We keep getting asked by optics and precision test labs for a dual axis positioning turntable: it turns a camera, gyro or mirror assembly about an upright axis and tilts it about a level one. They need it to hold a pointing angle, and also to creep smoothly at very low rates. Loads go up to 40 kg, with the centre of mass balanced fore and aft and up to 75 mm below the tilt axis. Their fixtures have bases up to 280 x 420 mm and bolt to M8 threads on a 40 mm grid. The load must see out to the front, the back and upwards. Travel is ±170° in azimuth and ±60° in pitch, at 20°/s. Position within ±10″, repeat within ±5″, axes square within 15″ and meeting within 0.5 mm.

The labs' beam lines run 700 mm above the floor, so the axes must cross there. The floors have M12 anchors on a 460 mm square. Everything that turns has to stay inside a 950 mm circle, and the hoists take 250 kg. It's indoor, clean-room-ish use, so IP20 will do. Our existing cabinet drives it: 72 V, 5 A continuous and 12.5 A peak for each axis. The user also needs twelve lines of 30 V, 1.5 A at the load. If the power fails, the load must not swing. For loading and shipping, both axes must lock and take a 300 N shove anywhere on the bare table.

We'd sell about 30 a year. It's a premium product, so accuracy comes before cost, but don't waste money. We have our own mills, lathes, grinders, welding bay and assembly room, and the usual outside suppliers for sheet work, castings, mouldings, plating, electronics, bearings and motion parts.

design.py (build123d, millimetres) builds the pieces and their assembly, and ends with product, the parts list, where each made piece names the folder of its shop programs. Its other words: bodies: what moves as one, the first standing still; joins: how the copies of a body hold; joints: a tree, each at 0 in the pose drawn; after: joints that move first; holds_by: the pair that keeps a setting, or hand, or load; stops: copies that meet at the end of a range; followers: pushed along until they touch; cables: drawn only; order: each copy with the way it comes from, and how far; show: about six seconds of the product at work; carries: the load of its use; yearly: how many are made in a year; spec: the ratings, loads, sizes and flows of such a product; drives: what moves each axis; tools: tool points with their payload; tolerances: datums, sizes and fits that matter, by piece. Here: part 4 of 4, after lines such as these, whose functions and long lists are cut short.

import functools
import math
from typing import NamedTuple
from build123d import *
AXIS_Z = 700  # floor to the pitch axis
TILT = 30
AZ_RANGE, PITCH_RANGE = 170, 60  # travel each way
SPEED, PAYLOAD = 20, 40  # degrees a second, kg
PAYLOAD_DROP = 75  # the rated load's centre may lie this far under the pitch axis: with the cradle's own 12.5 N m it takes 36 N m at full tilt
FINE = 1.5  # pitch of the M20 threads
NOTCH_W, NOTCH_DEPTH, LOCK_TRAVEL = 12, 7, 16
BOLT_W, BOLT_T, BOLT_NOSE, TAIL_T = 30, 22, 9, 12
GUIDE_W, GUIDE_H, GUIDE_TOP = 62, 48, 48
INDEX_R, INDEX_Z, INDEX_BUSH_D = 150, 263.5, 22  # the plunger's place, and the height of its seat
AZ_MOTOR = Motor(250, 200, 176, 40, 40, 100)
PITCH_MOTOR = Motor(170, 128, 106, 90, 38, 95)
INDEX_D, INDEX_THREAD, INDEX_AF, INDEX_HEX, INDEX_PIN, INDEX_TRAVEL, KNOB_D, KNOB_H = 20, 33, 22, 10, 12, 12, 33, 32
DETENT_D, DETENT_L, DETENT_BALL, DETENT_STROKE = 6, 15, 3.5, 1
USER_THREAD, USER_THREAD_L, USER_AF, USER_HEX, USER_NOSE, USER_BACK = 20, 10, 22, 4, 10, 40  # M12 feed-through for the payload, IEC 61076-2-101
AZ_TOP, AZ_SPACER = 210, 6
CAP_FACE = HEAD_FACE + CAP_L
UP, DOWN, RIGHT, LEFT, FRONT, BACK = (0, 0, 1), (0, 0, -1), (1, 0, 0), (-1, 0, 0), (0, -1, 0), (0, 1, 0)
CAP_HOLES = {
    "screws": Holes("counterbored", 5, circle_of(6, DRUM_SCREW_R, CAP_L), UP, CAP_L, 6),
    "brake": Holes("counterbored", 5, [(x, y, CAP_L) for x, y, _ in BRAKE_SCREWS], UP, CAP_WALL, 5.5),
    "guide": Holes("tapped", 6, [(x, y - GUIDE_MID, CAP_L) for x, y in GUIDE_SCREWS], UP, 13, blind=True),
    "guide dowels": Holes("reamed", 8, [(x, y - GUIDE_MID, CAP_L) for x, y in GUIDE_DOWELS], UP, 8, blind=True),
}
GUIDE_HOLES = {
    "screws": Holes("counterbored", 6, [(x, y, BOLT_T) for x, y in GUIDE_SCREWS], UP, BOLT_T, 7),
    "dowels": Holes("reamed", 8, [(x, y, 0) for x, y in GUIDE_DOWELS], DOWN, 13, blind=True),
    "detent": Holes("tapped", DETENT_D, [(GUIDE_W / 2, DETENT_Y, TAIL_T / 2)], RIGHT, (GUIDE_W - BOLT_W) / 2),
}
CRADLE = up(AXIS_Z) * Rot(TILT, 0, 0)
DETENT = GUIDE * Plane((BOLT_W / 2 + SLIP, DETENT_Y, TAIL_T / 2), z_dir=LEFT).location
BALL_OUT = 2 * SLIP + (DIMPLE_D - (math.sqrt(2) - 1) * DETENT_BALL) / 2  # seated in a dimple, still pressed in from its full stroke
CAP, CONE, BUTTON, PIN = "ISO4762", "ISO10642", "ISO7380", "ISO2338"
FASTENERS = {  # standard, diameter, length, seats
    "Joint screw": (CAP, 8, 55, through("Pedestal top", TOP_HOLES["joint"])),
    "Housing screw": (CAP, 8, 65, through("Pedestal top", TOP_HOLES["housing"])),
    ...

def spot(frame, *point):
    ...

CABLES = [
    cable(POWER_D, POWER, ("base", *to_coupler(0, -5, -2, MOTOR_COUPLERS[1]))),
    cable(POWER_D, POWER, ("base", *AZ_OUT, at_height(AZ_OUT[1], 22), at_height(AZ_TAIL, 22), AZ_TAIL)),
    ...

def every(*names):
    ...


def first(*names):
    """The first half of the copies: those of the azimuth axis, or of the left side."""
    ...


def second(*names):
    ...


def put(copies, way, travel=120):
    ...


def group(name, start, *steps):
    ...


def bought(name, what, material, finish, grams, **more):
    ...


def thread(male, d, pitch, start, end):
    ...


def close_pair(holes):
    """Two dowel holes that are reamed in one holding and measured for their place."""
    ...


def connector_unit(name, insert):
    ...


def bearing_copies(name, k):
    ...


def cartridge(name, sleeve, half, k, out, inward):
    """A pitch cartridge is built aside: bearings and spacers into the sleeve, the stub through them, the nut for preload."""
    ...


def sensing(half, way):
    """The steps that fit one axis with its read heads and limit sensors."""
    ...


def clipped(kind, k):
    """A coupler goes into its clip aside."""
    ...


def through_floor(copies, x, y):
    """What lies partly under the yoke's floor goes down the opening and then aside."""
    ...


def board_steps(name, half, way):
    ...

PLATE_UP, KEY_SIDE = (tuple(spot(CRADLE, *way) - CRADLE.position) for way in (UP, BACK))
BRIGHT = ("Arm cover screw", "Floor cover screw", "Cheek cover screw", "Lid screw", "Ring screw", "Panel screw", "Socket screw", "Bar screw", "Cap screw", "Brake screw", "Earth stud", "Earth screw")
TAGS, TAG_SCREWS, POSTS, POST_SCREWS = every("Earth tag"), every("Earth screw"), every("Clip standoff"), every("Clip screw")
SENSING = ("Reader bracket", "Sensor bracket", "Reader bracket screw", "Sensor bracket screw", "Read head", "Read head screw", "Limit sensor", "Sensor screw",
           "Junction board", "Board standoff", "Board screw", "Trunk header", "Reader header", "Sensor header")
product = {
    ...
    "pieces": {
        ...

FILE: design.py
        **bought("Payload socket", "M12 feed-through, 12 contacts of 30 V 1.5 A, keyed, thread M20x1.5, with its rear plug", "brass", "nickel", 45, threads=[thread(True, USER_THREAD, FINE, 0, -USER_THREAD_L)]),
        **bought("Socket nut", "gland locknut M20x1.5", "brass", "nickel", 5, threads=[thread(False, USER_THREAD, FINE, 0, 3)]),
        **connector_unit("Power", "8 contacts of 13 A"), **connector_unit("Signal", "26 contacts of 7.5 A"),
        **bought("Plug boot", "bend relief boot for a shell 16 plug", "rubber", "black rubber", 6),
        **bought("Earth tag", "crimp ring terminal M5, 1.5-2.5 mm2", "copper", "tin", 1.2),
        **bought("Post buffer", "polyurethane buffer tube 32 x 20 x 15, 90 Shore A", "polyurethane rubber", "black rubber", 8.8),
        **bought("Pin buffer", "polyurethane buffer tube 24 x 16 x 15, 90 Shore A", "polyurethane rubber", "black rubber", 4.5),
        **bought("Key", "parallel key DIN 6885 A 14 x 9 x 32", "steel", "steel", 29), **bought("Brake key", "parallel key DIN 6885 A 8 x 7 x 25", "steel", "steel", 10),
        "Earth nut": {"bought": "ISO4032 M5"},
        **{name: {"bought": f"{standard} {'' if standard == PIN else 'M'}{d}x{length}", **({"finish": "stainless steel"} if name in BRIGHT else {})} for name, (standard, d, length, _) in FASTENERS.items()},
    },
    "bodies": {
        "base": every("Pedestal base"),
        "yoke": [*every("Yoke", "Azimuth shaft", "Azimuth inner ring", "Azimuth balls", "Azimuth inner spacer", "Azimuth locknut", "Key", "Azimuth rotor hub", "Azimuth rotor", "Tail inner ring", "Tail balls",
                        "Azimuth encoder hub", "Azimuth hub screw", "Azimuth hub dowel", "Azimuth scale", "Azimuth scale screw", "Azimuth flag", "Azimuth flag screw",
                        "Yoke screw", "Yoke dowel", "Arm cover", "Arm cover screw", "Floor cover", "Floor cover screw", "Slip ring case", "Slip ring screw", "Index bracket", "Index screw", "Index body",
                        "Stop pin", "Pin buffer", "Motor sleeve", "Encoder sleeve", "Sleeve screw", "Sleeve dowel", "Pitch outer ring", "Pitch outer spacer", "Pitch clamp ring", "Pitch clamp screw",
                        "Pitch stator", "Pitch windings", "Motor drum", "Drum screw", "Drum lid", "Lid screw", "Lid clip", "Encoder cap", "Cap screw", "Brake body", "Brake screw",
                        "Lock guide", "Guide screw", "Guide dowel", "Detent body", "Short standoff", "Wire clip"),
                 *second("Stop post", "Post screw", *SENSING), TAGS[-1], TAG_SCREWS[-1], *POSTS[2:], *POST_SCREWS[1:],
                 "Motor clip-3", "Motor coupler-3", *every("Signal clip")[1:], *every("Signal coupler")[1:]],
        "cradle": [*every("Cradle", "Cheek screw", "Cheek dowel", "Left cheek cover", "Right cheek cover", "Cheek cover screw", "Top bar", "Bar screw", "Pitch dog", "Dog screw", "Dog dowel",
                          "Stub shaft", "Pitch inner ring", "Pitch balls", "Pitch inner spacer", "Pitch locknut", "Pitch hub dowel", "Cable tube", "Pitch rotor hub", "Rotor hub screw", "Pitch rotor",
                          "Pitch encoder hub", "Pitch hub screw", "Pitch scale", "Pitch scale screw", "Pitch flag", "Pitch flag screw", "Brake key", "Brake disc", "Lock square", "Square screw"),
                   *second("Payload socket")],
        "bolt": every("Lock bolt"),
        "ball": every("Detent ball"),
        "pin": every("Index pin"),
    },
    "joins": [
        ["Azimuth stator-1", "Spindle housing-1", "glue"], ["Azimuth rotor-1", "Azimuth rotor hub-1", "glue"], ["Pitch stator-1", "Motor drum-1", "glue"], ["Pitch rotor-1", "Pitch rotor hub-1", "glue"],
        ["Post buffer-1", "Stop post-1", "glue"], ["Pin buffer-1", "Stop pin-1", "glue"], ["Lead bush-1", "Tail plate-1", "glue"], ["Cable tube-1", "Stub shaft-1", "glue"], ["Index bush-1", "Top ring-1", "press"],
        *[[coupler, clip, "clamp"] for coupler, clip in zip(every("Motor coupler", "Signal coupler"), every("Motor clip", "Signal clip"))],
        *[[boot, plug, "press"] for boot, plug in zip(every("Plug boot"), every("Power plug", "Signal plug"))],
        *[[ring, "Azimuth shaft-1", "press"] for ring in every("Azimuth inner ring", "Tail inner ring")],
        *[[ring, half("Stub shaft")[0], "press"] for half in (first, second) for ring in half("Pitch inner ring")],
        # the keys are tapped into P9 slots and the m6 dowels into H7 holes, and all are shut in at both ends; these light fits are drawn at size
        *[[pin, holder, "press"] for name, holder in (("Key", "Azimuth shaft-1"), ("Pedestal dowel", "Pedestal base-1"), ("Yoke dowel", "Azimuth shaft-1"), ("Azimuth hub dowel", "Azimuth shaft-1"),
                                                      ("Brake key", "Pitch encoder hub-1"), ("Sleeve dowel", "Yoke-1"), ("Dog dowel", "Cradle-1"), ("Guide dowel", "Encoder cap-1")) for pin in every(name)],
        *[[pin, half("Stub shaft")[0], "press"] for half in (first, second) for pin in half("Cheek dowel", "Pitch hub dowel")],
        *[[header, half("Junction board")[0], "solder"] for half in (first, second) for header in half("Trunk header", "Reader header", "Sensor header")],
    ],
    "joints": [
        {"name": "azimuth", "type": "hinge", "on": "base", "moves": "yoke", "at": [0, 0, AZ_TOP], "axis": UP, "range": [-AZ_RANGE, AZ_RANGE]},
        {"name": "pitch", "type": "hinge", "on": "yoke", "moves": "cradle", "at": [0, 0, AXIS_Z], "axis": RIGHT, "range": [-PITCH_RANGE - TILT, PITCH_RANGE - TILT]},
        {"name": "stow", "type": "slide", "on": "yoke", "moves": "bolt", "at": [CAP_FACE + TAIL_T / 2, 0, AXIS_Z - GUIDE_TOP], "axis": UP, "range": [0, LOCK_TRAVEL], "after": {"pitch": -TILT},
         "holds_by": ["Detent ball-1", "Lock bolt-1"]},
        {"name": "detent", "type": "slide", "on": "yoke", "moves": "ball", "at": list(DETENT.position), "axis": FRONT, "range": [round(-BALL_OUT, 3), round(DETENT_STROKE - BALL_OUT, 3)]},
        {"name": "index", "type": "slide", "on": "yoke", "moves": "pin", "at": [0, INDEX_R, INDEX_Z], "axis": DOWN, "range": [0, INDEX_TRAVEL], "holds_by": ["Index body-1", "Index pin-1"]},
    ],
    "followers": [{"joint": "detent", "between": ["Detent ball-1", "Lock bolt-1"], "toward": 1}],
    "stops": [{"joint": "stow", "at": 0, "between": ["Lock bolt-1", "Lock guide-1"]}, {"joint": "stow", "at": LOCK_TRAVEL, "between": ["Lock bolt-1", "Lock square-1"]},
              {"joint": "index", "at": INDEX_TRAVEL, "between": ["Index pin-1", "Index body-1"]}],
    "drives": [{"joint": name.lower(), "by": [f"{name} stator-1", f"{name} rotor-1"], "rated": motor.rated, "peak": motor.peak, "speed": SPEED, "brake": brake}
               for name, motor, brake in (("Azimuth", AZ_MOTOR, False), ("Pitch", PITCH_MOTOR, True))],
    "tools": [{"on": "Cradle-1", "at": [round(v, 1) for v in spot(CRADLE, 0, 0, -PAYLOAD_DROP)], "payload_kg": PAYLOAD}],
    "carries": [{"on": ["Cradle-1"], "newtons": round(9.81 * PAYLOAD)}],
    "tolerances": {
        # once the axis is set square and the sleeve's screws are tight, the yoke is drilled through the sleeve's two pilot holes, and both are reamed 6 H7 in one pass; they stay a matched pair
        "together": [["Encoder sleeve", "Yoke"]],
        "Encoder cap": close_pair(CAP_HOLES["guide dowels"]), "Lock guide": close_pair(GUIDE_HOLES["dowels"]),
    },
    "cables": CABLES,
    "order": [  # each lead is plugged in before the cover over it closes, the couplers are drawn mated, and the pedestal stands on trestles until its bottom cover is on
        group("shaft", every("Azimuth shaft"), put(every("Key"), RIGHT, 30), put(every("Yoke dowel"), UP, 30), put(every("Azimuth hub dowel"), DOWN, 30)),
        group("azimuth rotor", every("Azimuth rotor hub"), put(every("Azimuth rotor"), DOWN)),
        group("azimuth encoder", every("Azimuth encoder hub"), put(every("Azimuth scale"), DOWN), put(every("Azimuth scale screw"), DOWN)),
        *board_steps("azimuth board", first, DOWN),
        group("spindle", every("Spindle housing"),  # here and in the cartridges the inner rings are backed by a tube while the shaft is pressed in
              put(bearing_copies("Azimuth", 1), UP), put(every("Azimuth outer spacer", "Azimuth inner spacer"), UP), put(bearing_copies("Azimuth", 2), UP),
              put(every("Azimuth clamp ring"), UP), put(every("Azimuth clamp screw"), UP), put(["@shaft"], UP, 200), put(every("Azimuth locknut"), DOWN),
              put(every("Azimuth stator", "Azimuth windings"), DOWN), put(["@azimuth rotor"], DOWN), put(every("Tail plate"), DOWN), put(bearing_copies("Tail", 1), DOWN), put(every("Tail screw", "Lead bush"), DOWN),
              put(["@azimuth encoder"], DOWN), put(every("Azimuth hub screw"), DOWN), put(every("Azimuth flag"), DOWN), put(every("Azimuth flag screw"), DOWN), *sensing(first, DOWN),
              put([*first("Board standoff"), *every("Guard standoff")], DOWN), put(["@azimuth board"], DOWN), put(first("Board screw"), DOWN)),
        group("upper half", ["@spindle"], put(every("Pedestal top"), UP), put(every("Housing screw"), UP)),
        group("panel", every("Connector plate"), put([*every("Power socket", "Signal socket"), *first("Payload socket")], LEFT), put(every("Socket screw"), LEFT), put([TAGS[0], *every("Socket nut")], RIGHT),
              put(every("Earth stud"), RIGHT), put(every("Earth nut"), LEFT)),
        *[clipped(kind, k) for kind in ("Motor", "Signal") for k in (1, 2, 3)],
        group("lower half", every("Pedestal base"), put([*POSTS[:2], *TAGS[1:-1]], DOWN, 180), put(["@motor coupler 1"], DOWN, 180), put(["@motor coupler 2"], DOWN, 180), put(["@signal coupler 1"], DOWN, 180),
              put([*every("Twin clip screw"), POST_SCREWS[0], *TAG_SCREWS[:-1]], DOWN, 180)),
        {"put": ["@lower half"]},
        put(every("Pedestal dowel"), UP), put(["@upper half"], UP, 200), put(every("Joint screw"), UP),
        group("ring", every("Top ring"), put(every("Index bush"), UP)),
        put(["@ring"], UP), put(every("Ring screw"), UP), put(first("Stop post"), UP), put(first("Post screw"), UP), put(every("Post buffer"), UP),
        group("yoke", every("Yoke"), put(second("Stop post"), DOWN), put(second("Post screw"), DOWN), put(every("Stop pin"), LEFT, 150), put(every("Pin buffer"), RIGHT, 40)),
        put(["@yoke"], UP), put(every("Yoke screw"), UP, 150),
        put(every("Index bracket"), BACK), put(every("Index screw"), BACK), put(every("Index body", "Index pin"), UP),
        put(every("Slip ring case", "Slip ring core"), UP, 380), put(every("Slip ring screw"), UP),
        put(every("Cable guard"), DOWN, 30), put(every("Guard screw"), DOWN, 30), put(every("Bottom cover"), DOWN, 30), put(every("Bottom screw"), DOWN, 30),
        put(["@panel"], LEFT), put(first("Panel screw"), LEFT), put(every("Service hatch"), RIGHT), put(second("Panel screw"), RIGHT),
        *board_steps("pitch board", second, UP),
        {"put": TAGS[-1:], "path": [[0, 0, 50], [10, -20, 50], [10, -20, 120]]}, put([TAG_SCREWS[-1], *POSTS[2:], *second("Board standoff")], UP), put(["@pitch board"], UP), put(second("Board screw"), UP),
        through_floor(["@signal coupler 3"], -45, 35), through_floor(["@motor coupler 3"], 48, 0), through_floor(["@signal coupler 2"], 35, 0), put(POST_SCREWS[1:4], UP),
        *cartridge("left cartridge", "Motor sleeve", first, 1, LEFT, RIGHT), *cartridge("right cartridge", "Encoder sleeve", second, 3, RIGHT, LEFT),
        group("cradle", every("Cradle"), put(every("Dog dowel"), LEFT), put(every("Pitch dog"), LEFT), put(every("Dog screw"), LEFT)),
        # the cradle hangs in a sling until both stubs carry it, and the encoder sleeve's screws are tightened once the axis is set square
        put(["@left cartridge"], LEFT, 160), put(first("Sleeve screw"), LEFT),
        {"put": ["@cradle"], "path": [[12, 0, 0], [450 * v for v in PLATE_UP]]}, put(first("Cheek screw"), RIGHT, 60),
        put(["@right cartridge"], RIGHT, 160), put(second("Cheek screw"), LEFT, 60), put(second("Sleeve screw"), RIGHT), put(every("Sleeve dowel"), RIGHT),
        group("pitch rotor", every("Pitch rotor hub"), put(every("Pitch rotor"), LEFT)),
        group("drum", every("Motor drum"), put(every("Pitch stator", "Pitch windings"), RIGHT)),
        group("lid", every("Drum lid"), put(every("Lid clip"), RIGHT), put(POST_SCREWS[-1:], RIGHT)),
        # the motor's lead goes ahead of the drum, down the cable way, and its slack is drawn in at the arm's hatch
        put(every("Cable tube"), LEFT, 240), put(["@drum"], LEFT), put(every("Drum screw"), LEFT), put(["@pitch rotor"], LEFT, 150), put(every("Rotor hub screw"), LEFT, 150),
        put(second("Payload socket"), RIGHT, 60), put(["@lid"], LEFT), put(every("Lid screw"), LEFT),
        group("pitch encoder", every("Pitch encoder hub"), put(every("Pitch scale"), RIGHT), put(every("Pitch scale screw"), RIGHT)),
        put(["@pitch encoder"], RIGHT), put(every("Pitch hub screw"), RIGHT), put(every("Brake key"), KEY_SIDE, 30), *sensing(second, RIGHT),
        put(every("Short standoff"), RIGHT), put(every("Wire clip"), RIGHT), put(POST_SCREWS[4:6], RIGHT), put(every("Pitch flag"), RIGHT), put(every("Pitch flag screw"), RIGHT),
        group("brake", every("Encoder cap"), put(every("Brake body", "Brake disc"), LEFT), put(every("Brake screw", "Guide dowel"), RIGHT)),
        put(["@brake"], RIGHT), put(every("Cap screw"), RIGHT), put(every("Lock square"), RIGHT), put(every("Square screw"), RIGHT),
        group("lock", every("Lock guide"), put(every("Lock bolt"), LEFT), put(every("Detent body", "Detent ball"), BACK)),
        put(["@lock"], RIGHT), put(every("Guide screw"), RIGHT),
        # with the brake released, the cradle is swung to either side to let the driver at these screws
        {"put": every("Floor cover"), "path": [[0, 0, 10], [0, 300, 10]]}, put(every("Floor cover screw"), UP, 20),
        put(every("Top bar"), PLATE_UP), put(every("Bar screw"), PLATE_UP),
        put(every("Left cheek cover"), RIGHT, 60), put(first("Cheek cover screw"), RIGHT, 60), put(every("Right cheek cover"), LEFT, 60), put(second("Cheek cover screw"), LEFT, 60),
        put(first("Arm cover"), FRONT), put(first("Arm cover screw"), FRONT), put(second("Arm cover"), BACK), put(second("Arm cover screw"), BACK),
        put(every("Power plug", "Signal plug"), LEFT), put(every("Plug boot"), LEFT),
    ],
    "show": [
        {"move": {"pitch": -TILT}, "seconds": 0.7},
        {"move": {"azimuth": 90, "pitch": -PITCH_RANGE - TILT}, "seconds": 1.5},
        {"move": {"azimuth": -90, "pitch": PITCH_RANGE - TILT}, "seconds": 2.6},
        {"move": {"azimuth": 0, "pitch": -TILT}, "seconds": 1.4},
        {"move": {"pitch": 0}, "seconds": 0.6},
    ],
    "spec": {
        "grams": 234000,
        "volts": 72,
        "ip": 20,
    },
}
